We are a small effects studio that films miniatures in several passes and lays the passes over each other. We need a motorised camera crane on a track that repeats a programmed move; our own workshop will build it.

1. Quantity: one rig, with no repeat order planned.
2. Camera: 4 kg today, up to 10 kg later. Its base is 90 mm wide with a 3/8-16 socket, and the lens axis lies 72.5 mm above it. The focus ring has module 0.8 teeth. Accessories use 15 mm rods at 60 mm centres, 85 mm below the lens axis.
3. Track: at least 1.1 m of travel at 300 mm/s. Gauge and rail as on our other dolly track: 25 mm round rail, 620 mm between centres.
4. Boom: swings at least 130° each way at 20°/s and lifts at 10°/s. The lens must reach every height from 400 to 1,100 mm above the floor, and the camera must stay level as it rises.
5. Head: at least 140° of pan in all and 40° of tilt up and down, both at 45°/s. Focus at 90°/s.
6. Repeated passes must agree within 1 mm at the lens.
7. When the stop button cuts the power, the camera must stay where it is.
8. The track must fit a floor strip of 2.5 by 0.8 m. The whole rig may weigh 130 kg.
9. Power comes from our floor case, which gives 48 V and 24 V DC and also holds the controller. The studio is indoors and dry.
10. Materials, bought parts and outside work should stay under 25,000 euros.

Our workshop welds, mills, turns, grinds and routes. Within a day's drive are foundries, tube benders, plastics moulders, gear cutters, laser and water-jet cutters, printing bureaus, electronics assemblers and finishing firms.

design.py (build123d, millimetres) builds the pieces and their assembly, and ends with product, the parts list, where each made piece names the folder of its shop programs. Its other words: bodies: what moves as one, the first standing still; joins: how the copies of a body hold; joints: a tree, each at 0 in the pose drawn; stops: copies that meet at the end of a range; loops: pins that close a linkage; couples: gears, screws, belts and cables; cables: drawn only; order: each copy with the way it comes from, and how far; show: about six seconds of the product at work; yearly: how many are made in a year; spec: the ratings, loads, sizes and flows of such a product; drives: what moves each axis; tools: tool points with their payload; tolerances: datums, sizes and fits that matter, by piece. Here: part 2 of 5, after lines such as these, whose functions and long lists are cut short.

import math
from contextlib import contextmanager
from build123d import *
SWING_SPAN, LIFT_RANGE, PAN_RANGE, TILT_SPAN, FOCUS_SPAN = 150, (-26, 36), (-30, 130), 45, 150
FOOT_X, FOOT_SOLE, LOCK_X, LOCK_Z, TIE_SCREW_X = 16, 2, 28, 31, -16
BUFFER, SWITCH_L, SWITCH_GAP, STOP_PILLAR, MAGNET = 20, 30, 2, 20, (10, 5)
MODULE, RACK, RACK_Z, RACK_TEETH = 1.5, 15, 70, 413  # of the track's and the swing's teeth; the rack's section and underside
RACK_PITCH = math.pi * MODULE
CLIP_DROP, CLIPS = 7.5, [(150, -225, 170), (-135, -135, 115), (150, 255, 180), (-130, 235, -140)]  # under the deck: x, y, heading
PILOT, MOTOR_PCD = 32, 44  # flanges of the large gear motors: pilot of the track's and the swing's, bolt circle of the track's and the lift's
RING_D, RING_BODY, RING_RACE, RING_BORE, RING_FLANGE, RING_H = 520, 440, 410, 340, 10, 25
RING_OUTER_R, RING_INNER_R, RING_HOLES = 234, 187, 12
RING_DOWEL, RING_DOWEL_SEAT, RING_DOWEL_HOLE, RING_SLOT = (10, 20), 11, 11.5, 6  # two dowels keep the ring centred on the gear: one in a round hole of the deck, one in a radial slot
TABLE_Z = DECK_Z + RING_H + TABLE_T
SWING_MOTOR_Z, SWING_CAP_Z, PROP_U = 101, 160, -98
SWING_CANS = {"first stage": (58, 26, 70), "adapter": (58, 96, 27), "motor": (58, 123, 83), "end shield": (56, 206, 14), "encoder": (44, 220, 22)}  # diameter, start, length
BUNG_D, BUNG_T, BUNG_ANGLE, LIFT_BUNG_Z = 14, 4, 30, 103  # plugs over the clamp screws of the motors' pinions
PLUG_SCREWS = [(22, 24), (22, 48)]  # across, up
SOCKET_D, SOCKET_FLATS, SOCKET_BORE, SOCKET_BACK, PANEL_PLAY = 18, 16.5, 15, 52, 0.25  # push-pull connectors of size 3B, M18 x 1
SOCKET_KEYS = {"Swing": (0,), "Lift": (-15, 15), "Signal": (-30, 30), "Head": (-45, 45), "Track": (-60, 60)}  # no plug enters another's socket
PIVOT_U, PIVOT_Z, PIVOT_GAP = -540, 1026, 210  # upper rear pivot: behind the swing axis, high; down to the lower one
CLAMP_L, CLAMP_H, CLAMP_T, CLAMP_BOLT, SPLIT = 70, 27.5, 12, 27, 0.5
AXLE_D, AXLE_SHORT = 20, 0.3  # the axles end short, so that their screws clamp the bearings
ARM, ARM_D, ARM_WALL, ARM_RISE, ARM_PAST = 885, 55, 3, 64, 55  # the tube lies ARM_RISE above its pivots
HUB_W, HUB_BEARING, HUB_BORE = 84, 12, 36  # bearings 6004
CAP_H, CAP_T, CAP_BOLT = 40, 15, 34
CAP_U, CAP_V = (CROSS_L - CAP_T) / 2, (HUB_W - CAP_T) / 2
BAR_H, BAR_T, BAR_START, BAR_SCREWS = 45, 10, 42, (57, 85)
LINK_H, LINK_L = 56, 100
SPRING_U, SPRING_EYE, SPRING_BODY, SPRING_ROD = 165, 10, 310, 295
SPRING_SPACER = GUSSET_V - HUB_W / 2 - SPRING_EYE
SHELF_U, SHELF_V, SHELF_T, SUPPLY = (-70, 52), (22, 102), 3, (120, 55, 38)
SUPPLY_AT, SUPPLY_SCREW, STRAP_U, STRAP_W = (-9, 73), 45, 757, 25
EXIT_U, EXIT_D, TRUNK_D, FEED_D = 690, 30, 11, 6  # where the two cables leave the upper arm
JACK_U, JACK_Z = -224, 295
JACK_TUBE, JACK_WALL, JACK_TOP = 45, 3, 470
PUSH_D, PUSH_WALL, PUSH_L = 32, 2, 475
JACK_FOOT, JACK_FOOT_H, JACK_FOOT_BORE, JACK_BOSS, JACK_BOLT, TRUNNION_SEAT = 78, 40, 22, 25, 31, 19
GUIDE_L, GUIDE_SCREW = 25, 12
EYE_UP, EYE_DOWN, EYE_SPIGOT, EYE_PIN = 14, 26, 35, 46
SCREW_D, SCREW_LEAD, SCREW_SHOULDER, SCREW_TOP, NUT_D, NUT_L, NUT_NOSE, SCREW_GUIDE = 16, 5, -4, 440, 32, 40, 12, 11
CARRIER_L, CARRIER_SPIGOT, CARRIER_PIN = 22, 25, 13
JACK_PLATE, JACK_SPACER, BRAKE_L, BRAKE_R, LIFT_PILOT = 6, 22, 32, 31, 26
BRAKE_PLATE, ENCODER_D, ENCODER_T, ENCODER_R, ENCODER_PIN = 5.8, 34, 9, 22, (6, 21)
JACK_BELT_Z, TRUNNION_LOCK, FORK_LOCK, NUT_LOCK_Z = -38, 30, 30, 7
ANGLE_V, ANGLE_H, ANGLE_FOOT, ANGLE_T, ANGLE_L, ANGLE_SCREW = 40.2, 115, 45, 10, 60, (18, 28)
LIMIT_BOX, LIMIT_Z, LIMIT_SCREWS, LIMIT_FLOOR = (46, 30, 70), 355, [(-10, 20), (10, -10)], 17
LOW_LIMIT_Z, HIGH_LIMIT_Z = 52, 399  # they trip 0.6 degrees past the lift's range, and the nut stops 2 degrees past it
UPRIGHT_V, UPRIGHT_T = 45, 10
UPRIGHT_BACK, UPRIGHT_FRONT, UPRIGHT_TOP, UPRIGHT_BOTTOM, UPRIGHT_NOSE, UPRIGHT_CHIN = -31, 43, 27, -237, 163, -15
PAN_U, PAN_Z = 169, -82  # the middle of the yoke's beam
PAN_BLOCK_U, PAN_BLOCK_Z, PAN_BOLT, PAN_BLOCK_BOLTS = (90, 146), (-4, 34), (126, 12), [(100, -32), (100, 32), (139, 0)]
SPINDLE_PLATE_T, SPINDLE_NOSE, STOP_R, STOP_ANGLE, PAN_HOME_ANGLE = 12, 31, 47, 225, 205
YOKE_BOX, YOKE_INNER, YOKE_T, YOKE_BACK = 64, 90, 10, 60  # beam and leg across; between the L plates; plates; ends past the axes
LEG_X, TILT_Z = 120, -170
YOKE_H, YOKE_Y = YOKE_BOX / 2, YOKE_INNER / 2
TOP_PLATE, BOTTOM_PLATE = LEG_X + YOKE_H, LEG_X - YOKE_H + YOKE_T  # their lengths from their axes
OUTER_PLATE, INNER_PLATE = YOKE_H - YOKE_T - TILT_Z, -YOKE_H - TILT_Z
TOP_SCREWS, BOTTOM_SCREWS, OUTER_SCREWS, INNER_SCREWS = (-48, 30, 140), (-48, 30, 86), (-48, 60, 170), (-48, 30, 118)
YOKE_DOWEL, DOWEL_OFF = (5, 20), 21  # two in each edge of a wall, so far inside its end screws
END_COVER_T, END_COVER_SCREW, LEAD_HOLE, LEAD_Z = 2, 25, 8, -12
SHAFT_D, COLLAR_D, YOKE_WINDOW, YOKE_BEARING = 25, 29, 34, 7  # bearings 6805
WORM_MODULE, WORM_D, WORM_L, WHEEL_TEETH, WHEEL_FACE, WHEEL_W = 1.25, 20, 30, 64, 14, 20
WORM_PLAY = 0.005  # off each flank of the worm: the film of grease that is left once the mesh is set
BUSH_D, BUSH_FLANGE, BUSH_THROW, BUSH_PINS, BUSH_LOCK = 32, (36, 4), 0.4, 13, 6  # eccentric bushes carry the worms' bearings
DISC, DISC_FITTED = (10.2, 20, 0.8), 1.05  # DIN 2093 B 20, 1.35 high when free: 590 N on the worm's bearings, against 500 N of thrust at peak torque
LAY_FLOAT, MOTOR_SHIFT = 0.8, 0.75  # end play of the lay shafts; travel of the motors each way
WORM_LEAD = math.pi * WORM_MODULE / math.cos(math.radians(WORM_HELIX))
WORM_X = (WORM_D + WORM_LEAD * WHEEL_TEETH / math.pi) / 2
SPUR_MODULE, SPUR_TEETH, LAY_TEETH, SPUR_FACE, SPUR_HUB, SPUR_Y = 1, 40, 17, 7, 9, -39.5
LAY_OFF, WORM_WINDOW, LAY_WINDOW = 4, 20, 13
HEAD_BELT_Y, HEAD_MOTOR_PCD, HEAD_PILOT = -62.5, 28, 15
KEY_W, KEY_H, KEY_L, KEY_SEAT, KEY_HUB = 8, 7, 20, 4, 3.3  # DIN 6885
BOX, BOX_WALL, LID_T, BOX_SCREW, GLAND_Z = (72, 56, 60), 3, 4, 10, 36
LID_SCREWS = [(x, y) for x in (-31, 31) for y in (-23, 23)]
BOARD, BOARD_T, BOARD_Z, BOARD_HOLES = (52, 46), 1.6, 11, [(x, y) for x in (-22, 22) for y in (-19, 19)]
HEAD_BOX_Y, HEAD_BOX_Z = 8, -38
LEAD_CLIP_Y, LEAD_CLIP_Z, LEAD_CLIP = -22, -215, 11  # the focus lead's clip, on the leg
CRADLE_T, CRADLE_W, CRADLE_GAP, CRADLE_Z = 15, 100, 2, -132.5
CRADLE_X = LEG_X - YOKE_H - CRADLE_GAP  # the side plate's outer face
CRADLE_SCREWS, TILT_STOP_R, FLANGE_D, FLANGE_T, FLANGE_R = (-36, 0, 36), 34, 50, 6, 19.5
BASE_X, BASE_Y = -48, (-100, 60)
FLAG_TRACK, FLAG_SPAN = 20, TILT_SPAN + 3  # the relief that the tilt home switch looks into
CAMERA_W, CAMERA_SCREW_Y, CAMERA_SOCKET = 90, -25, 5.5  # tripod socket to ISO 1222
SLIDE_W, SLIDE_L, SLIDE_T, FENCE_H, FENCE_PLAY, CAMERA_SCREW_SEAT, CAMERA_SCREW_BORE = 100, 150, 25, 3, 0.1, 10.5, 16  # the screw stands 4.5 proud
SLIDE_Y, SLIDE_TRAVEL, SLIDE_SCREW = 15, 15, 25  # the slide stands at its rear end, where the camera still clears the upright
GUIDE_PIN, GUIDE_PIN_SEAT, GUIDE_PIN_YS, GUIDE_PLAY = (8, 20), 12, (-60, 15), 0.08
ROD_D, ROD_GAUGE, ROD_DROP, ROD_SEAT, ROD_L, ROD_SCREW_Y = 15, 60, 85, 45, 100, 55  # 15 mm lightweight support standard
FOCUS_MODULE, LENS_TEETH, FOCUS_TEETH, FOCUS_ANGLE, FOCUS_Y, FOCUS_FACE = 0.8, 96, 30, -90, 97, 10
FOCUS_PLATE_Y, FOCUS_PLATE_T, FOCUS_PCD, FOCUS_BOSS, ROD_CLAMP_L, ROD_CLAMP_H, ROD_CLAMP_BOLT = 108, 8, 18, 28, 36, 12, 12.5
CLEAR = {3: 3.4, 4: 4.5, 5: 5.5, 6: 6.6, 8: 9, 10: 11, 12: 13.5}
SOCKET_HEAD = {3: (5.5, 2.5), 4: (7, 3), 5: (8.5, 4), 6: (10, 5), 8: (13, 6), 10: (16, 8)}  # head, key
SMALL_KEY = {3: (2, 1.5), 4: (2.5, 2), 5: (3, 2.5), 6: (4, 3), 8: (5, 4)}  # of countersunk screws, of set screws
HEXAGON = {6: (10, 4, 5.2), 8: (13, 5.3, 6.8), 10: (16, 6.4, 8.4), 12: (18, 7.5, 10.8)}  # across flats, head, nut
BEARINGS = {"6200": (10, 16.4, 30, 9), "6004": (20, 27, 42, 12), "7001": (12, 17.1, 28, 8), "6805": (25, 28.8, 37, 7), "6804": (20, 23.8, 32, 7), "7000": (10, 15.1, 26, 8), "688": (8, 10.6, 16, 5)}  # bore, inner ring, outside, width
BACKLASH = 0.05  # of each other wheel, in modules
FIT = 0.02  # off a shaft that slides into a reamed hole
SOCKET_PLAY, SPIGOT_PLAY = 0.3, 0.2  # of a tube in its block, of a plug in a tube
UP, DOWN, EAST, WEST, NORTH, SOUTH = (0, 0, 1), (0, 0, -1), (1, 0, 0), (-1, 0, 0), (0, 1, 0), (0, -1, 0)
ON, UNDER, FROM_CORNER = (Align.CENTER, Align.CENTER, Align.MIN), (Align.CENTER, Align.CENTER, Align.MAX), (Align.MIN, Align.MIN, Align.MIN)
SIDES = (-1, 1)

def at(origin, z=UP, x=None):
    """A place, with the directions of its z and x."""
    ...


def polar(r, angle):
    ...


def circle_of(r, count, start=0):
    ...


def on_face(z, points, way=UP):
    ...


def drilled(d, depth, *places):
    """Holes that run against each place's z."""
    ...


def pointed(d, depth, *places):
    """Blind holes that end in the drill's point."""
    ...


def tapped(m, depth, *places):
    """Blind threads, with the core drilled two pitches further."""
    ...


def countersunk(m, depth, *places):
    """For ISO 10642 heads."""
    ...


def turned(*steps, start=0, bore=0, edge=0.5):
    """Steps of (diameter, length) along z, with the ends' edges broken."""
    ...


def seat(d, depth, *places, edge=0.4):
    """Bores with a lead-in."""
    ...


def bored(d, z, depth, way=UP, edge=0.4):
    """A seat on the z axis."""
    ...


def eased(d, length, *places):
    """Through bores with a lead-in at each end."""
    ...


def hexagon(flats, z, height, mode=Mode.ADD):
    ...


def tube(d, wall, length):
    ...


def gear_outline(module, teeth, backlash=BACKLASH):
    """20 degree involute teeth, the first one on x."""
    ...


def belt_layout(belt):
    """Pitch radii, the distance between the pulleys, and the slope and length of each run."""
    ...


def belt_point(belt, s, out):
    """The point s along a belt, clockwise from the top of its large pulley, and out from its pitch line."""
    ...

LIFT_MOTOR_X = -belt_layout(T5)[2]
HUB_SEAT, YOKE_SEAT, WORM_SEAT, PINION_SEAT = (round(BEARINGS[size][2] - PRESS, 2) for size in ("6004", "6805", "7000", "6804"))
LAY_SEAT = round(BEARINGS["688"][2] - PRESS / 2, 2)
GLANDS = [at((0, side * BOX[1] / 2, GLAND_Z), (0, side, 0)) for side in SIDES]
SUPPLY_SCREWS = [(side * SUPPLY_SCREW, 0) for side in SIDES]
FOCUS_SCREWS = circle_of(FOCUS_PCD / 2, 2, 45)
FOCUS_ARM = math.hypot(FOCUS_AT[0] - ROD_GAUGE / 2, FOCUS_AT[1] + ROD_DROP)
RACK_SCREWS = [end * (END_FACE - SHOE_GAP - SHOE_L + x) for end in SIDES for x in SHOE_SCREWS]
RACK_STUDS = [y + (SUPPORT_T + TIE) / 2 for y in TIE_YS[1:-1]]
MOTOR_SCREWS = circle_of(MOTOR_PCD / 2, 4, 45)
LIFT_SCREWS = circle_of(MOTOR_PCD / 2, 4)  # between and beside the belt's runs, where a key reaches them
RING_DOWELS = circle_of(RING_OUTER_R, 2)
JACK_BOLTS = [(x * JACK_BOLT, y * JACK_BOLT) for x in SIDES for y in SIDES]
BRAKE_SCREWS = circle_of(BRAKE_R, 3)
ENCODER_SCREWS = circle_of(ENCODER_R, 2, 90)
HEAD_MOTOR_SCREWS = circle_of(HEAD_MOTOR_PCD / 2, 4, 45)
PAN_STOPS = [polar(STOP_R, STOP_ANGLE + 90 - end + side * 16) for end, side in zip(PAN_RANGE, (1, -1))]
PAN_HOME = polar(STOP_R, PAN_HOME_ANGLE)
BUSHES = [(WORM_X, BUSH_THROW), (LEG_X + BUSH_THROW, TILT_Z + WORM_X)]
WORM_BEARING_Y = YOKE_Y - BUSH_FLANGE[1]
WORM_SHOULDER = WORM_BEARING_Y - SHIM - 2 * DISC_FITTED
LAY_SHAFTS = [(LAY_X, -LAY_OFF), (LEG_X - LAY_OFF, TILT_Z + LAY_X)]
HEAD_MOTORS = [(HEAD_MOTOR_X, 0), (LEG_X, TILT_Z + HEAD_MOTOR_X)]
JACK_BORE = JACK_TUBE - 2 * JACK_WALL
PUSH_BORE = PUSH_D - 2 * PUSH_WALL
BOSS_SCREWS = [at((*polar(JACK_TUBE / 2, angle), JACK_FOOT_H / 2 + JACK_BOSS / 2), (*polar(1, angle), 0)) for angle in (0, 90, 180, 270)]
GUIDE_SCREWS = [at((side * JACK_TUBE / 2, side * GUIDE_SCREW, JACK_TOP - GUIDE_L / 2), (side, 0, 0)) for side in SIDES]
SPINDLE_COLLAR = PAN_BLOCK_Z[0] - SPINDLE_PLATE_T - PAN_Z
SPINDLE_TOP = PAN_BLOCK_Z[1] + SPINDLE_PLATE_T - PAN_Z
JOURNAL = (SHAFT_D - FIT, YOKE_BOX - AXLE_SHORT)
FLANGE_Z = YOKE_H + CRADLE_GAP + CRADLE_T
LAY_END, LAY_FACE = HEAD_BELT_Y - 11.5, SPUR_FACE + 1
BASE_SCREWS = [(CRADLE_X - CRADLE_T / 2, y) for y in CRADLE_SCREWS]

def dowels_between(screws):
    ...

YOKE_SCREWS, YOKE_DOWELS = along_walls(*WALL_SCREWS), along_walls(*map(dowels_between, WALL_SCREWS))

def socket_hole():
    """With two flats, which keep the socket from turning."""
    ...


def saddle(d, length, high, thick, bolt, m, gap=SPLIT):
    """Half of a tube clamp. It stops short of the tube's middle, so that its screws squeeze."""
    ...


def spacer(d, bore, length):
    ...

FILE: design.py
def make_link_end():
    with BuildPart() as end:
        with Locations((-LINK_H / 2, -LINK_H / 2, 0)):
            Box(LINK_H / 2 + LINK_L, LINK_H, HUB_W, align=FROM_CORNER)
        with Locations(*[(BAR_START, -LINK_H / 2, z) for z in (0, HUB_W - BAR_T)]):  # rebates, whose shoulders set the arm's length
            Box(LINK_L, LINK_H, BAR_T, align=FROM_CORNER, mode=Mode.SUBTRACT)
        drilled(HUB_BORE, HUB_W, at((0, 0, HUB_W)))
        bored(HUB_SEAT, HUB_W, HUB_BEARING)
        bored(HUB_SEAT, 0, HUB_BEARING, DOWN)
        tapped(8, 18, *on_face(HUB_W - BAR_T, [(x, 0) for x in BAR_SCREWS]), *on_face(BAR_T, [(x, 0) for x in BAR_SCREWS], DOWN))
    return end.part


def make_link_bar():
    with BuildPart() as bar:
        with Locations((ARM / 2, 0, 0)):
            Box(ARM - 2 * BAR_START, BAR_H, BAR_T, align=ON)
        countersunk(8, BAR_T, *on_face(BAR_T, [(u, 0) for x in BAR_SCREWS for u in (x, ARM - x)]))
        drilled(6, BAR_T, at((SPRING_U, 0, BAR_T)))  # M6, for the gas spring
    return bar.part


def make_spring_bar():
    half = HUB_W / 2 + SPRING_EYE
    with BuildPart() as bar:
        turned((12 - 0.1, SPRING_EYE), (18, HUB_W), (12 - 0.1, SPRING_EYE), start=-half)
        tapped(6, 22, *[at((0, 0, side * half), (0, 0, side)) for side in SIDES])
    return bar.part


def make_spring_spacer():
    return spacer(14, CLEAR[6], SPRING_SPACER)


def make_supply_shelf():
    with BuildPart() as shelf:
        with BuildSketch():
            with Locations((sum(SHELF_U) / 2, sum(SHELF_V) / 2)):
                RectangleRounded(SHELF_U[1] - SHELF_U[0], SHELF_V[1] - SHELF_V[0], 5)
        extrude(amount=SHELF_T)
        drilled(CLEAR[8], SHELF_T, *on_face(SHELF_T, [(side * CAP_U, CAP_BOLT) for side in SIDES]))
        drilled(CLEAR[4], SHELF_T, *on_face(SHELF_T, [(SUPPLY_AT[0] + side * SUPPLY_SCREW, SUPPLY_AT[1]) for side in SIDES]))
    return shelf.part


# ======== Jack


def make_jack_foot():
    half = JACK_FOOT_H / 2
    with BuildPart() as block:
        Box(JACK_FOOT, JACK_FOOT, JACK_FOOT_H)
        with BuildSketch(Plane.XY.offset(half)):
            RectangleRounded(JACK_BORE - 0.2, JACK_BORE - 0.2, 3)
        extrude(amount=JACK_BOSS)
        drilled(JACK_FOOT_BORE, JACK_FOOT_H + JACK_BOSS, at((0, 0, half + JACK_BOSS)))
        bored(BEARINGS["7001"][2], -half, half + SCREW_SHOULDER, DOWN)
        tapped(6, 18, *on_face(-half, JACK_BOLTS, DOWN))
        pointed(12, TRUNNION_SEAT + 1, *[at((0, side * JACK_FOOT / 2, 0), (0, side, 0)) for side in SIDES])
        drilled(5, JACK_TUBE / 2, *BOSS_SCREWS)
        drilled(5, half, *on_face(half, [(0, side * TRUNNION_LOCK) for side in SIDES]))  # set screws, on the trunnions
    return block.part


def make_jack_tube():
    with BuildPart() as box:
        with BuildSketch(Plane.XY.offset(JACK_FOOT_H / 2)):
            Rectangle(JACK_TUBE, JACK_TUBE)
            Rectangle(JACK_BORE, JACK_BORE, mode=Mode.SUBTRACT)
        extrude(amount=JACK_TOP - JACK_FOOT_H / 2)
        drilled(CLEAR[5], JACK_WALL, *BOSS_SCREWS)
        drilled(CLEAR[3], JACK_WALL, *GUIDE_SCREWS)
        drilled(3, JACK_WALL, *[at((-JACK_TUBE / 2, y, LIMIT_Z + z), WEST) for y, z in LIMIT_SCREWS])
        drilled(8, JACK_WALL, at((0, JACK_TUBE / 2, LOW_LIMIT_Z), NORTH), at((-JACK_TUBE / 2, 0, HIGH_LIMIT_Z), WEST))  # M8 x 1, for the limit switches
    return box.part


def make_jack_guide():
    with BuildPart() as guide:
        with BuildSketch(Plane.XY.offset(JACK_TOP - GUIDE_L)):
            Rectangle(JACK_BORE - 0.2, JACK_BORE - 0.2)
            Circle(PUSH_D / 2 + 0.15, mode=Mode.SUBTRACT)
        extrude(amount=GUIDE_L)
        drilled(3, JACK_TUBE / 2, *GUIDE_SCREWS)
    return guide.part


def make_push_tube():
    with BuildPart() as push:
        tube(PUSH_D, PUSH_WALL, PUSH_L)
        drilled(4, PUSH_D, at((0, PUSH_D / 2, CARRIER_PIN), NORTH))
        drilled(6, PUSH_D, at((PUSH_D / 2, 0, PUSH_L + EYE_DOWN - EYE_PIN), EAST))
    return push.part


def make_nut_carrier():
    with BuildPart() as carrier:
        turned((JACK_BORE - 0.4, CARRIER_L), (PUSH_BORE - SPIGOT_PLAY, CARRIER_SPIGOT), bore=SCREW_D + 1, edge=1)
        bored(26, 0, NUT_NOSE + 3, DOWN)  # M26 x 1.5, for the ball nut's nose
        drilled(24.5, NUT_NOSE + 7, at((0, 0, 0), DOWN))
        drilled(5, JACK_BORE / 2, at((-JACK_BORE / 2, 0, NUT_LOCK_Z), WEST))  # its set screw locks the nut, and is the upper limit switch's flag
        drilled(4, PUSH_D, at((0, PUSH_D / 2, CARRIER_L + CARRIER_PIN), NORTH))
    return carrier.part


def make_screw_guide():
    return spacer(PUSH_BORE - 0.4, 9.9, SCREW_GUIDE)


def make_jack_eye():
    with BuildPart() as eye:
        turned((PUSH_BORE - SPIGOT_PLAY, EYE_SPIGOT), (PUSH_D, EYE_DOWN + EYE_UP), start=-EYE_DOWN - EYE_SPIGOT, edge=2)
        drilled(16, PUSH_D, at((0, PUSH_D / 2, 0), NORTH))  # for a sintered bush
        drilled(6, PUSH_D, at((PUSH_D / 2, 0, -EYE_PIN), EAST))
    return eye.part


def make_motor_plate():
    half = JACK_FOOT / 2
    with BuildPart() as plate:
        with BuildSketch():
            with Locations(((LIFT_MOTOR_X - 32 + half) / 2, 0)):
                RectangleRounded(half + 32 - LIFT_MOTOR_X, JACK_FOOT, 6)
            Circle(12, mode=Mode.SUBTRACT)  # its rim holds the thrust bearings in
            with Locations((LIFT_MOTOR_X, 0)):  # slots, to tension the belt
                SlotCenterToCenter(3, LIFT_PILOT + 0.3, mode=Mode.SUBTRACT)
                with Locations(*LIFT_SCREWS):
                    SlotCenterToCenter(3, CLEAR[5], mode=Mode.SUBTRACT)
        extrude(amount=JACK_PLATE)
        drilled(CLEAR[6], JACK_PLATE, *on_face(JACK_PLATE, JACK_BOLTS))
    return plate.part


def make_brake_plate():
    """Steel: its ground underside is the brake's second friction face."""
    with BuildPart() as plate:
        with BuildSketch():
            RectangleRounded(JACK_FOOT, JACK_FOOT, 6)
            Circle(8, mode=Mode.SUBTRACT)
        extrude(amount=BRAKE_PLATE)
        drilled(CLEAR[6], BRAKE_PLATE, *on_face(BRAKE_PLATE, JACK_BOLTS))
        drilled(4, BRAKE_PLATE, *on_face(BRAKE_PLATE, BRAKE_SCREWS))
    return plate.part


def make_jack_bracket():
    with BuildPart() as bracket:
        with BuildSketch(Plane.XY.offset(-ANGLE_L / 2)):
            Polygon((0, 0), (ANGLE_FOOT, 0), (ANGLE_FOOT, ANGLE_T), (ANGLE_T, ANGLE_T), (ANGLE_T, ANGLE_H), (0, ANGLE_H), align=None)
        extrude(amount=ANGLE_L)
        drilled(14, ANGLE_T, at((0, JACK_Z - TABLE_Z, 0), WEST))  # for a flanged bush
        drilled(CLEAR[8], ANGLE_T, *[at((ANGLE_SCREW[1], 0, side * ANGLE_SCREW[0]), SOUTH) for side in SIDES])
    return bracket.part


# ======== Upright and pan spindle


def make_upright():
    with BuildPart() as upright:
        with BuildSketch() as outline:
            Polygon((UPRIGHT_BACK, UPRIGHT_BOTTOM), (UPRIGHT_FRONT, UPRIGHT_BOTTOM), (UPRIGHT_FRONT, UPRIGHT_CHIN), (UPRIGHT_NOSE, UPRIGHT_CHIN), (UPRIGHT_NOSE, UPRIGHT_TOP), (UPRIGHT_BACK, UPRIGHT_TOP), align=None)
            corners = outline.vertices()
            fillet([corner for corner in corners if (corner.X, corner.Y) != (UPRIGHT_BACK, UPRIGHT_TOP)], 5)
            fillet(outline.vertices().sort_by_distance((UPRIGHT_BACK, UPRIGHT_TOP))[0], 24)
        extrude(amount=UPRIGHT_T)
        eased(AXLE_D, UPRIGHT_T, *on_face(UPRIGHT_T, [(0, 0), (0, -PIVOT_GAP)]))
        drilled(CLEAR[12], UPRIGHT_T, at((*PAN_BOLT, UPRIGHT_T)))  # the head is levelled about this bolt
    return upright.part


def make_pan_block():
    with BuildPart() as block:
        with Locations((PAN_BLOCK_U[0], -UPRIGHT_V, PAN_BLOCK_Z[0])):
            Box(PAN_BLOCK_U[1] - PAN_BLOCK_U[0], 2 * UPRIGHT_V, PAN_BLOCK_Z[1] - PAN_BLOCK_Z[0], align=FROM_CORNER)
        tapped(12, 23, *[at((PAN_BOLT[0], side * UPRIGHT_V, PAN_BOLT[1]), (0, side, 0)) for side in SIDES])
        drilled(CLEAR[6], PAN_BLOCK_Z[1] - PAN_BLOCK_Z[0], *on_face(PAN_BLOCK_Z[1], PAN_BLOCK_BOLTS))
    return block.part


def make_spindle_plate():
    half, nose = UPRIGHT_V - 0.5, PAN_U + SPINDLE_NOSE
    with BuildPart() as plate:
        with BuildSketch() as outline:
            Polygon((PAN_BLOCK_U[0], -half), (PAN_U, -half), (nose, -14), (nose, 14), (PAN_U, half), (PAN_BLOCK_U[0], half), align=None)
            fillet(outline.vertices(), 3)
        extrude(amount=SPINDLE_PLATE_T)
        drilled(SHAFT_D, SPINDLE_PLATE_T, at((PAN_U, 0, SPINDLE_PLATE_T)))
        drilled(CLEAR[6], SPINDLE_PLATE_T, *on_face(SPINDLE_PLATE_T, PAN_BLOCK_BOLTS))
        drilled(6, SPINDLE_PLATE_T, Pos(PAN_U, 0) * at((*polar(STOP_R, STOP_ANGLE), SPINDLE_PLATE_T)))  # M6, for the pan stop
        drilled(6, SPINDLE_NOSE, at((nose, 0, SPINDLE_PLATE_T / 2), EAST))  # M6 set screw, on the spindle
    return plate.part


def make_spindle_sleeve():
    return spacer(32, SHAFT_D + 0.2, PAN_BLOCK_Z[1] - PAN_BLOCK_Z[0])


def wheel_seat():
    """The keyway and end thread of a shaft that carries a worm wheel."""
    with BuildSketch(Plane((KEY_SEAT - SHAFT_D / 2, 0, 0), x_dir=UP, z_dir=WEST)) as keyway:
        SlotOverall(KEY_L, KEY_W)
    extrude(keyway.sketch, KEY_H, mode=Mode.SUBTRACT)
    tapped(10, 16, at((0, 0, AXLE_SHORT - YOKE_H), DOWN))


def make_pan_spindle():
    with BuildPart() as spindle:
        turned(JOURNAL, (COLLAR_D, SPINDLE_COLLAR - YOKE_H), (SHAFT_D - FIT, SPINDLE_TOP - SPINDLE_COLLAR - AXLE_SHORT), start=AXLE_SHORT - YOKE_H, edge=1)
        wheel_seat()
        tapped(10, 16, at((0, 0, SPINDLE_TOP - AXLE_SHORT)))
    return spindle.part


def make_tilt_shaft():
    with BuildPart() as shaft:
        turned(JOURNAL, (COLLAR_D - FIT, FLANGE_Z - YOKE_H), (FLANGE_D, FLANGE_T), start=AXLE_SHORT - YOKE_H, edge=1)
        wheel_seat()
        drilled(CLEAR[5], FLANGE_T, *on_face(FLANGE_Z + FLANGE_T, circle_of(FLANGE_R, 4, 45)))
    return shaft.part


# ======== Yoke


def yoke_plate(rear):
    """One of the two L plates; its inner face lies on z = 0 and the yoke's inside beyond it."""
    inner, outer, bottom, way = LEG_X - YOKE_H, LEG_X + YOKE_H, TILT_Z - YOKE_BACK, DOWN if rear else UP
    with BuildPart() as plate:
        with BuildSketch() as outline:
            Polygon((-YOKE_BACK, -YOKE_H), (inner, -YOKE_H), (inner, bottom), (outer, bottom), (outer, YOKE_H), (-YOKE_BACK, YOKE_H), align=None)
            fillet(outline.vertices(), 1.5)
        extrude(amount=YOKE_T if rear else -YOKE_T)
        drilled(CLEAR[4], YOKE_T, *on_face(0, YOKE_SCREWS, way))
        drilled(YOKE_DOWEL[0], YOKE_T, *on_face(0, YOKE_DOWELS, way))
        seat(BUSH_D, YOKE_T, *on_face(0, BUSHES, way))
        lock = BUSH_LOCK if rear else -BUSH_LOCK
        drilled(4, YOKE_H, at((WORM_X, YOKE_H, lock), NORTH), at((outer, TILT_Z + WORM_X, lock), EAST))  # M4 set screws lock the bushes
        drilled(LAY_WINDOW, YOKE_T, *on_face(0, LAY_SHAFTS, way))
        seat(LAY_SEAT, BEARINGS["688"][3], *on_face(0, LAY_SHAFTS, way))
        if rear:
            drilled(HEAD_PILOT + 2 * MOTOR_SHIFT, YOKE_T, *on_face(0, HEAD_MOTORS, way))  # the motors are shifted to tension their belts
            drilled(3 + 2 * MOTOR_SHIFT, YOKE_T, *on_face(0, [(x + dx, z + dz) for x, z in HEAD_MOTORS for dx, dz in HEAD_MOTOR_SCREWS], way))
        else:
            drilled(14, YOKE_T, *on_face(0, HEAD_MOTORS, way))  # the motors' cables leave here
    return plate.part


def make_rear_yoke_plate():
    return yoke_plate(True)


def make_front_yoke_plate():
    return yoke_plate(False)


def bearing_plate(length, screws, threads=()):
    """A wall between the L plates, with its bearing let into its outer face."""
    with BuildPart() as plate:
        with Locations((-YOKE_BACK, -YOKE_Y, -YOKE_T)):
            Box(YOKE_BACK + length, YOKE_INNER, YOKE_T, align=FROM_CORNER)
        drilled(YOKE_WINDOW, YOKE_T, at((0, 0, 0)))
        bored(YOKE_SEAT, 0, YOKE_BEARING)
        tapped(4, 12, *[at((x, side * YOKE_Y, -YOKE_T / 2), (0, side, 0)) for x in screws for side in SIDES])
        pointed(YOKE_DOWEL[0], YOKE_DOWEL[1] - YOKE_T + 1, *[at((x, side * YOKE_Y, -YOKE_T / 2), (0, side, 0)) for x in dowels_between(screws) for side in SIDES])
        tapped(3, 8, at((-YOKE_BACK, -END_COVER_SCREW, -YOKE_T / 2), WEST))  # for the end cover
        for m, (x, y) in threads:
            drilled(m, YOKE_T, at((x, y, 0)))
    return plate.part


def make_yoke_top():
    return bearing_plate(TOP_PLATE, TOP_SCREWS, [(8, PAN_HOME), *[(6, stop) for stop in PAN_STOPS]])  # home switch, stops


def make_yoke_bottom():
    return bearing_plate(BOTTOM_PLATE, BOTTOM_SCREWS)


def make_yoke_outer_wall():
    return bearing_plate(OUTER_PLATE, OUTER_SCREWS, [*[(4, (HEAD_BOX_Z - TILT_Z, side * BOX_SCREW - HEAD_BOX_Y)) for side in SIDES], (4, (LEAD_CLIP_Z - TILT_Z, -LEAD_CLIP_Y))])  # junction box, clip


def make_yoke_inner_wall():
    return bearing_plate(INNER_PLATE, INNER_SCREWS, [(8, (-STOP_R, 0)), (6, (TILT_STOP_R, 0))])  # home switch, stop


END_COVER_SCREWS = [(side * END_COVER_SCREW, side * (YOKE_H - YOKE_T / 2)) for side in SIDES]


def make_end_cover():
    """It shuts the end of the beam or the leg, and keeps the worm's grease in."""
    with BuildPart() as cover:
        with BuildSketch():
            RectangleRounded(YOKE_INNER, YOKE_BOX, 1.5)
        extrude(amount=END_COVER_T)
        drilled(CLEAR[3], END_COVER_T, *on_face(END_COVER_T, END_COVER_SCREWS))
        drilled(LEAD_HOLE, END_COVER_T, at((0, -LEAD_Z, END_COVER_T)))  # the home switch's lead
    return cover.part


def make_worm_bush():
    """The bearing's seat lies off centre: a pin spanner turns the worm into mesh, and takes up wear."""
    d, flange = BUSH_FLANGE
    with BuildPart() as bush:
        turned((d, flange), (BUSH_D - 2 * FIT, YOKE_T), start=-flange)
        inner_face = at((-BUSH_THROW, 0, -flange), DOWN)
        drilled(WORM_WINDOW, flange + YOKE_T, inner_face)
        seat(WORM_SEAT, BEARINGS["7000"][3], inner_face)
        pointed(2.5, 3, *on_face(YOKE_T, [(0, side * BUSH_PINS) for side in SIDES]))
    return bush.part


def make_wheel_spacer():
    return spacer(COLLAR_D, SHAFT_D + 0.2, YOKE_H - YOKE_BEARING - WHEEL_W / 2)


def make_spur_gear():
    with BuildPart() as gear:
        extrude(gear_outline(SPUR_MODULE, SPUR_TEETH), SPUR_FACE, UP)
        turned((24, SPUR_HUB), start=SPUR_FACE, edge=0)
        bored(12, SPUR_FACE + SPUR_HUB, SPUR_FACE + SPUR_HUB)
        drilled(4, 12, at((12, 0, SPUR_FACE + SPUR_HUB / 2), EAST))
    return gear.part


def make_lay_shaft():
    shoulder = YOKE_Y - LAY_FLOAT / 2
    with BuildPart() as shaft:
        turned((8 - FIT, -shoulder - LAY_END), (10.5, 2 * shoulder), (8 - FIT, BEARINGS["688"][3]), start=LAY_END)
        extrude(Pos(0, 0, SPUR_Y - 0.5) * gear_outline(SPUR_MODULE, LAY_TEETH), LAY_FACE, UP)
    return shaft.part


def bare_board():
    with BuildPart() as board:
        with BuildSketch():
            Rectangle(*BOARD)
        extrude(amount=BOARD_T)
        drilled(3.2, BOARD_T, *on_face(BOARD_T, BOARD_HOLES))
    return board.part


def make_junction_board():
    return bare_board()


def make_head_board():
    return bare_board()


# ======== Cradle


def make_cradle_side():
    with BuildPart() as side:
        with BuildSketch():
            Circle(CRADLE_W / 2)
            Rectangle(CRADLE_W, -CRADLE_Z, align=(Align.CENTER, Align.MAX))
            SlotArc(Edge.make_circle(TILT_STOP_R, start_angle=90 - TILT_SPAN, end_angle=90 + TILT_SPAN), 12, mode=Mode.SUBTRACT)  # the tilt stop runs in it
        extrude(amount=CRADLE_T)
        with BuildSketch(Plane.XY.offset(CRADLE_T)):  # relief: the switch sees no metal but its flag
            SlotArc(Edge.make_circle(STOP_R, start_angle=270 - FLAG_SPAN, end_angle=270 + FLAG_SPAN), FLAG_TRACK)
        extrude(amount=-HEXAGON[8][1], mode=Mode.SUBTRACT)
        bored(COLLAR_D, 0, CRADLE_T, DOWN)
        drilled(5, CRADLE_T, *on_face(CRADLE_T, circle_of(FLANGE_R, 4, 45)))
        drilled(8, CRADLE_T, at((0, -STOP_R, CRADLE_T)))  # M8, a steel flag for the home switch
        tapped(6, 17, *[at((y, CRADLE_Z, CRADLE_T / 2), SOUTH) for y in CRADLE_SCREWS])
    return side.part


# The slots of the base, as x, rear end and width: for the slide's screws, its guide pins, and the camera screw
BASE_SLOTS = [*[(side * SLIDE_SCREW, SLIDE_Y, CLEAR[6]) for side in SIDES], *[(0, SLIDE_Y + y, GUIDE_PIN[0] + GUIDE_PLAY) for y in GUIDE_PIN_YS], (0, SLIDE_Y + CAMERA_SCREW_Y, CAMERA_SCREW_BORE)]


def make_cradle_base():
    with BuildPart() as base:
        with Locations((BASE_X, BASE_Y[0], -CRADLE_T)):
            Box(CRADLE_X - BASE_X, BASE_Y[1] - BASE_Y[0], CRADLE_T, align=FROM_CORNER)
        with BuildSketch():  # the camera is balanced along these slots
            for x, y, width in BASE_SLOTS:
                with Locations((x, y + SLIDE_TRAVEL / 2)):
                    SlotCenterToCenter(SLIDE_TRAVEL, width, rotation=90)
        extrude(amount=-CRADLE_T, mode=Mode.SUBTRACT)
        drilled(CLEAR[6], CRADLE_T, *on_face(0, BASE_SCREWS))
    return base.part


def make_camera_slide():
    with BuildPart() as slide:
        with Locations((0, 0, -SLIDE_T / 2)):
            Box(SLIDE_W, SLIDE_L, SLIDE_T + FENCE_H, align=ON)
        with Locations((0, 0, SLIDE_T / 2)):  # two fences keep the camera's aim
            Box(CAMERA_W + FENCE_PLAY, SLIDE_L, FENCE_H, align=ON, mode=Mode.SUBTRACT)
        pointed(GUIDE_PIN[0], GUIDE_PIN_SEAT + 1, *on_face(-SLIDE_T / 2, [(0, y) for y in GUIDE_PIN_YS], DOWN))
        tapped(6, 16, *on_face(-SLIDE_T / 2, [(side * SLIDE_SCREW, 0) for side in SIDES], DOWN))
        drilled(10.5, SLIDE_T, at((0, CAMERA_SCREW_Y, SLIDE_T / 2)))  # 3/8-16 camera screw to ISO 1222
        drilled(CAMERA_SCREW_BORE, CAMERA_SCREW_SEAT, at((0, CAMERA_SCREW_Y, -SLIDE_T / 2), DOWN))
        pointed(ROD_D, ROD_SEAT + 1, *[at((side * ROD_GAUGE / 2, SLIDE_L / 2, 0), NORTH) for side in SIDES])
        drilled(5, (SLIDE_W - ROD_GAUGE) / 2, *[at((side * SLIDE_W / 2, ROD_SCREW_Y, 0), (side, 0, 0)) for side in SIDES])
    return slide.part


def make_lens_rod():
    with BuildPart() as rod:
        turned((ROD_D - 2 * FIT, ROD_L), edge=1)
    return rod.part


def make_focus_bracket():
    """It is clamped on one rod, and swings into mesh with whatever gear the lens has."""
    half, boss = ROD_CLAMP_L / 2, FOCUS_BOSS / 2
    right = [(half, SPLIT), (half, 2 * ROD_CLAMP_H), (boss, FOCUS_ARM)]
    with BuildPart() as bracket:
        with BuildSketch():
            Polygon(*right, *[(-x, y) for x, y in reversed(right)], align=None)
            with Locations((0, FOCUS_ARM)):
                Circle(boss)
            Circle(ROD_D / 2, mode=Mode.SUBTRACT)
        extrude(amount=FOCUS_PLATE_T)
        drilled(10, FOCUS_PLATE_T, at((0, FOCUS_ARM, FOCUS_PLATE_T)))
        countersunk(3, FOCUS_PLATE_T, *on_face(FOCUS_PLATE_T, [(x, FOCUS_ARM + y) for x, y in FOCUS_SCREWS]))
        tapped(4, 10, *[at((side * ROD_CLAMP_BOLT, SPLIT, FOCUS_PLATE_T / 2), SOUTH) for side in SIDES])
    return bracket.part


def make_focus_cap():
    return saddle(ROD_D, ROD_CLAMP_L, ROD_CLAMP_H, FOCUS_PLATE_T, ROD_CLAMP_BOLT, 4)


def make_focus_pinion():
    with BuildPart() as pinion:
        extrude(gear_outline(FOCUS_MODULE, FOCUS_TEETH), FOCUS_FACE, UP)
        turned((18, 7), start=FOCUS_FACE, edge=0)
        bored(6, FOCUS_FACE + 7, FOCUS_FACE + 7)
        drilled(3, 9, at((9, 0, FOCUS_FACE + 3.5), EAST))
    return pinion.part


# ======== Bought parts


def shank(m, length):
    with Locations(at((0, 0, 0), DOWN)):
        Cylinder(m / 2, length - 0.1 * m, align=ON)
    with Locations((0, 0, -length)):
        Cone(0.4 * m, m / 2, 0.1 * m, align=ON)


def make_socket_screw(m, length):
    with BuildPart() as screw:
        turned((SOCKET_HEAD[m][0], m), edge=0)
        chamfer(screw.edges().sort_by(Axis.Z)[-1], 0.08 * m)
        shank(m, length)
        hexagon(SOCKET_HEAD[m][1], m, -0.55 * m, Mode.SUBTRACT)
    return screw.part


def make_hex_bolt(m, length):
    with BuildPart() as bolt:
        hexagon(HEXAGON[m][0], 0, HEXAGON[m][1])
        shank(m, length)
    return bolt.part


def make_countersunk_screw(m, length):
    with BuildPart() as screw:
        Cone(m / 2, 1.12 * m, 0.62 * m, align=UNDER)
        shank(m, length)
        hexagon(SMALL_KEY[m][0], 0, -0.44 * m, Mode.SUBTRACT)
    return screw.part


def make_set_screw(m, length):
    with BuildPart() as screw:
        shank(m, length)
        hexagon(SMALL_KEY[m][1], 0, -0.4 * min(m, length), Mode.SUBTRACT)
    return screw.part


def make_nut(m, height=None):
    with BuildPart() as nut:
        hexagon(HEXAGON[m][0], 0, height or HEXAGON[m][2])
        Hole(m / 2)
    return nut.part


def make_ring(bore, d, thick):
    """Washers, shims, bushes, spacer sleeves and pins."""
    with BuildPart() as ring:
        turned((d, thick), bore=bore, edge=0.3 if thick > 5 else 0)
    return ring.part


def make_shoulder_screw(d, m, head, high, thread):
    with BuildPart() as screw:
        turned((d - FIT, 10), (head, high), edge=0)
        shank(m, thread)
        hexagon(d / 2, 10 + high, -0.6 * high, Mode.SUBTRACT)
    return screw.part


def make_camera_screw():
    with BuildPart() as screw:
        turned((14.3, 9.5), edge=0)
        shank(9.525, 19)
        hexagon(8, 9.5, -5, Mode.SUBTRACT)
    return screw.part


def make_standoff(length):
    with BuildPart() as standoff:
        hexagon(10, 0, length)
        shank(6, 9)
    return standoff.part


def make_flanged_bush():
    with BuildPart() as bush:
        turned((14, 9), (20, 1), start=-9, bore=12.05, edge=0)
    return bush.part


def make_key():
    with BuildPart() as key:
        with BuildSketch():
            SlotOverall(KEY_L, KEY_W)
        extrude(amount=KEY_H)
    return key.part


def bearing_ring(name, outer):
    """The row of balls is a ridge on the inner ring, which runs in a groove of the outer"""
    bore, inner, d, width = BEARINGS[name]
    ball, mid = min(1.2, (d - inner) / 6), width / 2
    race = inner / 2 + (0.1 if outer else 0)
    back = d / 2 if outer else bore / 2
    lip = race + (ball if outer else 0)
    with BuildPart() as ring:
        with BuildSketch(Plane.XZ):
            face = [(lip, 0), (lip, 0.3), (race, 0.3)] if outer else [(race, 0)]
            Polygon((back, 0), *face, (race, mid - ball), (race + ball, mid), (race, mid + ball), *[(r, width - z) for r, z in reversed(face)], (back, width), align=None)
        revolve(axis=Axis.Z)
    return ring.part


def make_outer_ring(name):
    return bearing_ring(name, True)


def make_inner_ring(name):
    return bearing_ring(name, False)


def make_levelling_foot():
    with BuildPart() as foot:
        turned((20, 6 - FOOT_SOLE), (8, 31), start=FOOT_SOLE, edge=0.8)
    return foot.part


def make_stud(m, length):
    with BuildPart() as stud:
        turned((m, length), start=-length)
    return stud.part


def make_buffer():
    with BuildPart() as buffer:
        turned((BUFFER, BUFFER), edge=1)
        shank(6, 8)
    return buffer.part


def make_switch():
    with BuildPart() as switch:
        turned((8, SWITCH_L), edge=0.4)
    return switch.part


def make_rack():
    root, flank = RACK - 2.25 * MODULE, math.tan(math.radians(20))
    half = lambda above: RACK_PITCH / 4 - BACKLASH * MODULE / 2 - above * flank  # of a tooth, above the pitch line
    tooth, end = [(-half(-1.25 * MODULE), root), (-half(MODULE), RACK), (half(MODULE), RACK), (half(-1.25 * MODULE), root)], RACK_TEETH * RACK_PITCH / 2
    with BuildPart() as rack:
        with BuildSketch(Plane.YZ.offset(-RACK / 2)) as side:
            teeth = [((k + 0.5) * RACK_PITCH - end + y, z) for k in range(RACK_TEETH) for y, z in tooth]
            Polygon((end, 0), (end, root), *reversed(teeth), (-end, root), (-end, 0), align=None)
        extrude(side.sketch, RACK, EAST)
        drilled(5, 9.5, *on_face(0, [(0, y) for y in RACK_SCREWS], DOWN))
        drilled(6, 9.5, *on_face(0, [(0, y) for y in RACK_STUDS], DOWN))
    return rack.part

def make_worm():
    tip, root, flank = WORM_D / 2 + WORM_MODULE, WORM_D / 2 - 1.25 * WORM_MODULE, math.tan(math.radians(20))
    gap = lambda r: WORM_LEAD / 4 + WORM_PLAY + (r - WORM_D / 2) * flank  # half the groove's width
    journal, seat_end = BEARINGS["7000"][3], SPUR_Y + SPUR_FACE + SPUR_HUB
    turns = math.ceil(WORM_L / 2 / WORM_LEAD) + 1
    with BuildPart() as groove:
        with BuildSketch(Plane.XZ):
            Polygon((root, -gap(root)), (tip + 0.2, -gap(tip + 0.2)), (tip + 0.2, gap(tip + 0.2)), (root, gap(root)), align=None)
        sweep(path=Edge.make_helix(WORM_LEAD, WORM_LEAD, WORM_D / 2), is_frenet=True)
    with BuildPart() as worm:
        rear = (10 - FIT, journal), (12 - FIT, WORM_BEARING_Y + seat_end), (14, -seat_end - WORM_L / 2)
        front = (14, WORM_SHOULDER - WORM_L / 2), (10 - FIT, WORM_BEARING_Y + journal - WORM_SHOULDER)
        turned(*rear, (2 * tip, WORM_L), *front, start=-WORM_BEARING_Y - journal)
        for k in range(-turns, turns):
            add(Pos(0, 0, k * WORM_LEAD) * groove.part, mode=Mode.SUBTRACT)
    return worm.part


def wheel_flank(z, r, side):
    """The angle of a worm wheel's flank at height z and radius r: what the worm's own section leaves as it rolls past."""
    pitch_r, flank, advance = WORM_X - WORM_D / 2, math.tan(math.radians(20)), WORM_LEAD / math.tau
    near, far = WORM_D / 2 - 3, WORM_D / 2 + 2.4  # from the worm's axis, toward the wheel
    for _ in range(30):
        x = (near + far) / 2
        radius = math.hypot(x, z)
        y = advance * math.atan2(z, x) + side * (WORM_LEAD / 4 + (radius - WORM_D / 2) * flank)
        contact = (WORM_D / 2 - x) / (side * flank * x / radius - advance * z / radius**2)
        near, far = (x, far) if math.hypot(WORM_X - x, contact) > r else (near, x)
    return math.degrees(math.atan2(contact, WORM_X - x) - (contact - y) / pitch_r)


def wheel_section(z):
    root, throat = (WORM_X - math.sqrt((WORM_D / 2 + depth * WORM_MODULE) ** 2 - z**2) for depth in (1.2, -1))
    tip, step = min(throat, WORM_X - WORM_D / 2 + 1.5 * WORM_MODULE), 360 / WHEEL_TEETH
    radii = [root + (tip - root) * k / 3 for k in range(4)]
    left, right = ([(r, wheel_flank(z, r, side)) for r in radii] for side in SIDES)
    edges = []
    for k in range(WHEEL_TEETH):
        point = lambda r, angle: Vector(*polar(r, angle + k * step), z)
        edges += [Edge.make_spline([point(*p) for p in left]), Edge.make_line(point(*left[-1]), point(*right[-1]))]
        edges += [Edge.make_spline([point(*p) for p in reversed(right)]), Edge.make_line(point(*right[0]), point(root, left[0][1] + step))]
    return Face(Wire(edges))


def make_worm_wheel():
    """Throated, so that it bears on the worm along a line."""
    with BuildPart() as wheel:
        loft([wheel_section(k * WHEEL_FACE / 6) for k in range(-3, 4)])
        turned((40, WHEEL_W), start=-WHEEL_W / 2)
        bored(SHAFT_D, WHEEL_W / 2, WHEEL_W)
        Box(SHAFT_D / 2 + KEY_HUB, KEY_W, WHEEL_W, align=(Align.MAX, Align.CENTER, Align.CENTER), mode=Mode.SUBTRACT)
    return wheel.part


def make_disc_spring():
    """As fitted; its outer edge stands on z = 0."""
    bore, d, thick = DISC
    with BuildPart() as disc:
        with BuildSketch(Plane.XZ):
            Polygon((d / 2, 0), (d / 2, thick), (bore / 2, DISC_FITTED), (bore / 2, DISC_FITTED - thick), align=None)
        revolve(axis=Axis.Z)
    return disc.part


def make_belt(belt):
    r1, r2, centres, slope, _ = belt_layout(belt)
    tooth = [(-belt["root"] / 2, 0), (-belt["tip"] / 2, belt["tooth"]), (belt["tip"] / 2, belt["tooth"]), (belt["root"] / 2, 0)]
    inside = [belt_point(belt, (k + 0.5) * belt["pitch"] + s, -belt["land"] - deep) for k in range(belt["teeth"]) for s, deep in tooth]
    r1, r2 = r1 + belt["back"], r2 + belt["back"]
    (x1, y1), (x2, y2) = (r1 * math.sin(slope), r1 * math.cos(slope)), (centres + r2 * math.sin(slope), r2 * math.cos(slope))
    with BuildPart() as loop:
        with BuildSketch():
            with BuildLine():
                Line((x1, y1), (x2, y2))
                ThreePointArc((x2, y2), (centres + r2, 0), (x2, -y2))
                Line((x2, -y2), (x1, -y1))
                ThreePointArc((x1, -y1), (-r1, 0), (x1, y1))
            make_face()
            Polygon(*reversed(inside), align=None, mode=Mode.SUBTRACT)
        extrude(amount=belt["width"] / 2, both=True)
    return loop.part


def toothed_rim(r, teeth, face, mouth, floor, deep):
    with BuildSketch() as rim:
        Circle(r)
        with PolarLocations(r, teeth):
            Polygon((0.1, -mouth / 2), (0.1, mouth / 2), (-deep, floor / 2), (-deep, -floor / 2), align=None, mode=Mode.SUBTRACT)
    extrude(rim.sketch, face / 2, both=True)


def make_pulley(belt, teeth, bore, m, hub=0):
    """With two flanges; its set screw stands on x, in the hub if it has one."""
    r, face = teeth * belt["pitch"] / math.tau - belt["land"] - 0.04, belt["width"] + 1
    with BuildPart() as pulley:
        toothed_rim(r, teeth, face, belt["root"] * 1.22, belt["tip"] * 1.25, belt["tooth"] + 0.1)
        with Locations((0, 0, -face / 2 - 0.5), (0, 0, face / 2 + 0.5)):
            Cylinder(r + 1.7, 1)
        if hub:
            turned((hub, 7), start=face / 2 + 1, edge=0)
        Hole(bore / 2)
        drilled(m, r + 2, at((r + 2, 0, face / 2 + 4.5 if hub else 0), EAST))
    return pulley.part


def slewing_ring(outer):
    race, mid, ball, foot, top = RING_RACE / 2, RING_H / 2, 5, 3, RING_H - 3
    with BuildPart() as ring:
        with BuildSketch(Plane.XZ):  # the row of balls is a ridge on the inner ring
            if outer:
                race += 0.1
                Polygon((race, 0), (RING_D / 2, 0), (RING_D / 2, RING_FLANGE), (RING_BODY / 2, RING_FLANGE), (RING_BODY / 2, top), (race, top), (race, mid + ball), (race + ball, mid), (race, mid - ball), align=None)
            else:
                Polygon((RING_BORE / 2, foot), (race, foot), (race, mid - ball), (race + ball, mid), (race, mid + ball), (race, RING_H), (RING_BORE / 2, RING_H), align=None)
        revolve(axis=Axis.Z)
        drilled(CLEAR[8] if outer else 8, RING_H, *on_face(RING_H, circle_of(RING_OUTER_R if outer else RING_INNER_R, RING_HOLES, 15)))
        if outer:
            drilled(RING_DOWEL[0], RING_FLANGE, *on_face(RING_FLANGE, RING_DOWELS))
    return ring.part


def make_slewing_outer_ring():
    return slewing_ring(True)


def make_slewing_inner_ring():
    return slewing_ring(False)


def make_gearhead(d, length, shaft, pilot=PILOT, screws=tuple(MOTOR_SCREWS), m=5):
    """The flange of each motor lies on z = 0; its body stands above it and its shaft points down."""
    with BuildPart() as case:
        turned((d, length), edge=1)
        turned((pilot - 0.04, 2), start=-2, edge=0)
        drilled(shaft + 0.1, 14, at((0, 0, -2), DOWN))
        drilled(m, 2.4 * m, *on_face(0, screws, DOWN))
    return case.part


def make_can(d, start, length):
    with BuildPart() as can:
        turned((d, length), start=start, edge=1)
    return can.part


def make_motor_shaft(d, length, key=0):
    """With its key on -x, or else a flat on x."""
    with BuildPart() as shaft:
        turned((d - FIT, length + 11.9), start=-length, edge=0.4)
        if key:
            with Locations((-d / 2 - 0.4 * key, -key / 2, 2 - length)):  # DIN 6885, h9: it is fitted to its hub and seats on both flanks, as the drive reverses
                Box(key, key, 20, align=FROM_CORNER)
        else:
            with Locations((d / 2 - 0.5, -d, -length)):
                Box(d, 2 * d, length - 6, align=FROM_CORNER, mode=Mode.SUBTRACT)
    return shaft.part


def make_swing_angle_box():
    with BuildPart() as box:
        with Locations((0, 0, 68)):
            Box(52, 54, 62, align=ON)
        chamfer(box.edges().filter_by(Axis.Z).group_by(Axis.X)[-1], 8)
        turned((38, SWING_CAP_Z - 130), start=130, edge=0)
        drilled(6, 20, at((0, 0, SWING_CAP_Z)))
    return box.part


SWING_BUNG = at((-sum(SWING_CANS["adapter"][1:]) + BUNG_D, 0, SWING_MOTOR_Z), (0, *polar(1, 180 - BUNG_ANGLE))) * Pos(0, 0, SWING_CANS["adapter"][0] / 2)
LIFT_BUNG = at((0, 0, LIFT_BUNG_Z), (-1, -1, 0)) * Pos(0, 0, 30)


def make_swing_can(name):
    d, start, length = SWING_CANS[name]
    with BuildPart() as can:
        with Locations(at((-start, 0, SWING_MOTOR_Z), WEST)):
            Cylinder(d / 2, length, align=ON)
        chamfer(can.edges().filter_by(GeomType.CIRCLE), 1)
        if name == "adapter":
            drilled(BUNG_D, BUNG_T, SWING_BUNG)
        if name == "end shield":  # brush caps
            with Locations(*[at((-start - length / 2, 0, SWING_MOTOR_Z), (0, *polar(1, angle))) for angle in (135, 180)]):
                Cylinder(4, d / 2 + 3, align=ON)
    return can.part


def make_lift_motor():
    with BuildPart() as can:
        turned((60, 50), start=70, edge=1)
        drilled(BUNG_D, BUNG_T, LIFT_BUNG)
    return can.part


def make_limit_plug():
    with BuildPart() as plug:
        with BuildSketch(Plane.XZ.offset(-PLUG_SCREWS[0][0])):
            Polygon((0, 12), (28, 4), (78, 10), (78, 30), (50, 58), (0, 58), align=None)
        extrude(amount=10.5, both=True)
        fillet(plug.edges().filter_by(Axis.Y), 3)
        drilled(4, 12, *[at((0, y, z), WEST) for y, z in PLUG_SCREWS])
    return plug.part


def make_ball_screw():
    with BuildPart() as screw:
        turned(ENCODER_PIN, (10 - FIT, 42), (12, 26), (SCREW_D, SCREW_TOP - SCREW_SHOULDER), (10, SCREW_GUIDE), start=SCREW_SHOULDER - 68 - ENCODER_PIN[1])
        drilled(6, 14, at((0, 0, SCREW_TOP + SCREW_GUIDE)))
        with Locations((4, -5, SCREW_SHOULDER - 68)):  # flat, for pulley and brake
            Box(2, 10, 41, align=FROM_CORNER, mode=Mode.SUBTRACT)
    return screw.part


def make_ball_nut():
    with BuildPart() as nut:
        turned((NUT_D, NUT_L), (26, NUT_NOSE), start=-NUT_L, bore=SCREW_D + 0.1)
    return nut.part


def make_brake_body():
    with BuildPart() as body:
        turned((76, BRAKE_L), bore=20, edge=1)
        drilled(54, 7.4, at((0, 0, 0), DOWN))
        drilled(CLEAR[4], BRAKE_L, *on_face(BRAKE_L, BRAKE_SCREWS))
        drilled(3, 8, *on_face(BRAKE_L, ENCODER_SCREWS))
    return body.part


def make_screw_encoder():
    with BuildPart() as case:
        with BuildSketch():
            SlotCenterToCenter(2 * ENCODER_R, 9, rotation=90)
        extrude(amount=2)
        turned((ENCODER_D, ENCODER_T))
        drilled(13, ENCODER_T - 0.8, at((0, 0, 0), DOWN))
        drilled(CLEAR[3], 2, *on_face(2, ENCODER_SCREWS))
    return case.part


def make_brake_rotor():
    with BuildPart() as rotor:
        turned((52, 7), (18, 9), start=0.2, edge=0)
        with BuildSketch():
            Circle(5)
            with Locations((4.02, 0)):
                Rectangle(2, 10, align=(Align.MIN, Align.CENTER), mode=Mode.SUBTRACT)
        extrude(amount=BRAKE_L, mode=Mode.SUBTRACT)
    return rotor.part


def make_limit_box():
    deep, wide, high = LIMIT_BOX
    with BuildPart() as box:
        with BuildSketch(Plane.XZ):
            Polygon((0, high / 2), (-deep, high / 2), (-deep, -high / 5), (10 - deep, -high / 2), (-10, -high / 2), (0, -high / 5), align=None)
        extrude(amount=wide / 2, both=True)
        fillet(box.edges().filter_by(Axis.Y), 2)
        drilled(CLEAR[3], deep, *[at((0, y, z), EAST) for y, z in LIMIT_SCREWS])
        drilled(6.5, deep - LIMIT_FLOOR, *[at((-deep, y, z), WEST) for y, z in LIMIT_SCREWS])
    return box.part


def spring_eye(bore):
    """Across y, on the origin."""
    with Locations(at((0, 0, 0), NORTH)):
        Cylinder(bore / 2 + 3.5, SPRING_EYE - 0.4)
        Cylinder(bore / 2, SPRING_EYE, mode=Mode.SUBTRACT)


def make_gas_spring_body():  # it stands tube down
    with BuildPart() as body:
        spring_eye(12)
        turned((8, 8), (18, SPRING_BODY - 16), start=8, edge=0)
        drilled(8.1, 275, at((0, 0, SPRING_BODY)))
    return body.part


def make_gas_spring_rod():
    with BuildPart() as rod:
        spring_eye(8.05)
        turned((8, SPRING_ROD - 6), start=-SPRING_ROD, edge=0)
    return rod.part


def make_camera_supply():
    with BuildPart() as supply:
        Box(*SUPPLY, align=ON)
        fillet(supply.edges().filter_by(Axis.X), 5)
        drilled(4, 10, *on_face(0, SUPPLY_SCREWS, DOWN))
    return supply.part


def make_arm_grommet():
    with BuildPart() as grommet:
        turned((ARM_D, 3), (ARM_D - 2 * ARM_WALL, 12), start=-3, bore=34, edge=1)
    return grommet.part


def make_lead_grommet():
    with BuildPart() as grommet:
        turned((LEAD_HOLE, END_COVER_T + 1), (LEAD_HOLE + 3, 1.5), start=-1, bore=4)
    return grommet.part


def make_exit_grommet():
    """Bent to the arm, whose axis is x."""
    with BuildPart() as grommet:
        turned((EXIT_D + 6, ARM_D), edge=0)
        with Locations(at((0, 0, 0), EAST)):
            Cylinder(ARM_D / 2, ARM_D, mode=Mode.SUBTRACT)
        turned((EXIT_D, ARM_D), edge=0)
        with Locations(at((0, 0, 0), EAST)):
            Cylinder(ARM_D / 2 + 2, ARM_D, mode=Mode.INTERSECT)
            Cylinder(ARM_D / 2 - ARM_WALL - 1, ARM_D, mode=Mode.SUBTRACT)
        drilled(EXIT_D - 6, ARM_D, at((0, 0, ARM_D)))
    return grommet.part


def make_cable_clip():
    with BuildPart() as clip:
        Box(20, 20, 2, align=UNDER)
        with Locations(at((0, 0, -CLIP_DROP), EAST)):
            Cylinder(CLIP_DROP - 1.5, 8)
            Cylinder(4, 8, mode=Mode.SUBTRACT)
    return clip.part


def make_p_clip(d, m, reach):
    """Its screw stands on the origin, and the cable runs along y."""
    loop = at((reach, 0, d / 2 + 1.5), NORTH)
    with BuildPart() as clip:
        with Locations((-m, -m, 0)):
            Box(reach + m, 2 * m, 1.6, align=FROM_CORNER)
        with Locations(loop):
            Cylinder(d / 2 + 1.5, 2 * m)
            Cylinder(d / 2, 2 * m, mode=Mode.SUBTRACT)
        drilled(CLEAR[m], 1.6, at((0, 0, 1.6)))
    return clip.part


def make_bundle_tie():
    """Round the trunk, on the origin, and the camera's feed beside it."""
    with BuildPart() as tie:
        for band, mode in ((1.2, Mode.ADD), (0, Mode.SUBTRACT)):
            with BuildSketch() as outline:
                Circle(TRUNK_D / 2 + band)
                with Locations(((TRUNK_D + FEED_D) / 2, 0)):
                    Circle(FEED_D / 2 + band)
                with Locations(((TRUNK_D + FEED_D) / 4, 0)):
                    Rectangle((TRUNK_D + FEED_D) / 2, FEED_D + 2 * band)
            extrude(outline.sketch, 2.4, both=True, mode=mode)
    return tie.part


def make_arm_plug():
    with BuildPart() as plug:
        turned((ARM_D, 2), (ARM_D - 2 * ARM_WALL, 12), start=-2, edge=1)
        drilled(ARM_D - 4 * ARM_WALL, 12, at((0, 0, 12)))
    return plug.part


def make_cable_strap():
    """Round the arm, the trunk on its far side and the camera's feed on top."""
    with BuildPart() as strap:
        for cloth, mode in ((1.5, Mode.ADD), (0, Mode.SUBTRACT)):
            with BuildSketch() as outline:
                Circle(ARM_D / 2 + cloth)
                for angle, d in ((0, TRUNK_D + 1), (90, FEED_D + 1)):
                    centre, slope = (ARM_D + d) / 2, math.degrees(math.acos((ARM_D - d) / (ARM_D + d)))
                    on_arm = [Vector(polar(ARM_D / 2 + cloth, angle + side * slope)) for side in SIDES]
                    on_cable = [Vector(polar(centre, angle)) + Vector(polar(d / 2 + cloth, angle + side * slope)) for side in SIDES]
                    Polygon(on_arm[0], *on_cable, on_arm[1], align=None)
                    with Locations(polar(centre, angle)):
                        Circle(d / 2 + cloth)
            extrude(outline.sketch, STRAP_W, mode=mode)
    return strap.part


def make_junction_box(socket=False):
    """With two glands, or with one and a socket."""
    long, wide, high = BOX
    with BuildPart() as box:
        with BuildSketch():
            RectangleRounded(long, wide, 5)
        extrude(amount=high)
        with BuildSketch(Plane.XY.offset(BOX_WALL)):
            RectangleRounded(long - 2 * BOX_WALL, wide - 2 * BOX_WALL, 2)
            with Locations(*LID_SCREWS):
                Circle(4, mode=Mode.SUBTRACT)
        extrude(amount=high, mode=Mode.SUBTRACT)
        with Locations(*[(x, y, 0) for x, y in BOARD_HOLES]):
            Cylinder(3.5, BOARD_Z, align=ON)
        drilled(3, 8, *on_face(BOARD_Z, BOARD_HOLES), *on_face(high, LID_SCREWS))
        drilled(CLEAR[4], BOX_WALL, *on_face(BOX_WALL, [(side * BOX_SCREW, 0) for side in SIDES]))
        drilled(20, BOX_WALL, *GLANDS[: 1 if socket else 2])
        if socket:
            extrude(GLANDS[1] * socket_hole(), BOX_WALL, SOUTH, mode=Mode.SUBTRACT)
    return box.part


def make_box_lid():
    with BuildPart() as lid:
        with BuildSketch():
            RectangleRounded(BOX[0], BOX[1], 5)
        extrude(amount=LID_T)
        chamfer(lid.edges().group_by(Axis.Z)[-1], 1.5)
        drilled(CLEAR[3], LID_T, *on_face(LID_T, LID_SCREWS))
    return lid.part


def make_gland():
    with BuildPart() as gland:
        turned((20, 6), start=-6, edge=0)
        hexagon(24, 0, 4)
        turned((21, 10), start=4, edge=0)
        chamfer(gland.edges().sort_by(Axis.Z)[-1], 2.5)
        Hole(7)
    return gland.part


def make_socket(name, collet=True):
    """Its flange lies on z = 0. Behind the thread a closed shell covers the terminals, and a collet grips the cable."""
    behind = [(14, 8), (16, SOCKET_BACK - 22)] if collet else [(14, 5)]
    with BuildPart() as socket:
        turned(*behind, (SOCKET_D, 14), start=-14 - sum(step[1] for step in behind), edge=0)
        Box(SOCKET_FLATS, SOCKET_D, 2 * SOCKET_BACK, mode=Mode.INTERSECT)
        turned((22, 2), edge=0.4)
        drilled(SOCKET_BORE, 13, at((0, 0, 2)))
        with Locations(*[Rot(0, 0, angle) * Pos(0, -SOCKET_BORE / 2, 2) for angle in SOCKET_KEYS[name]]):  # keyways
            Box(1.6, 1.6, 8, align=UNDER, mode=Mode.SUBTRACT)
    return socket.part
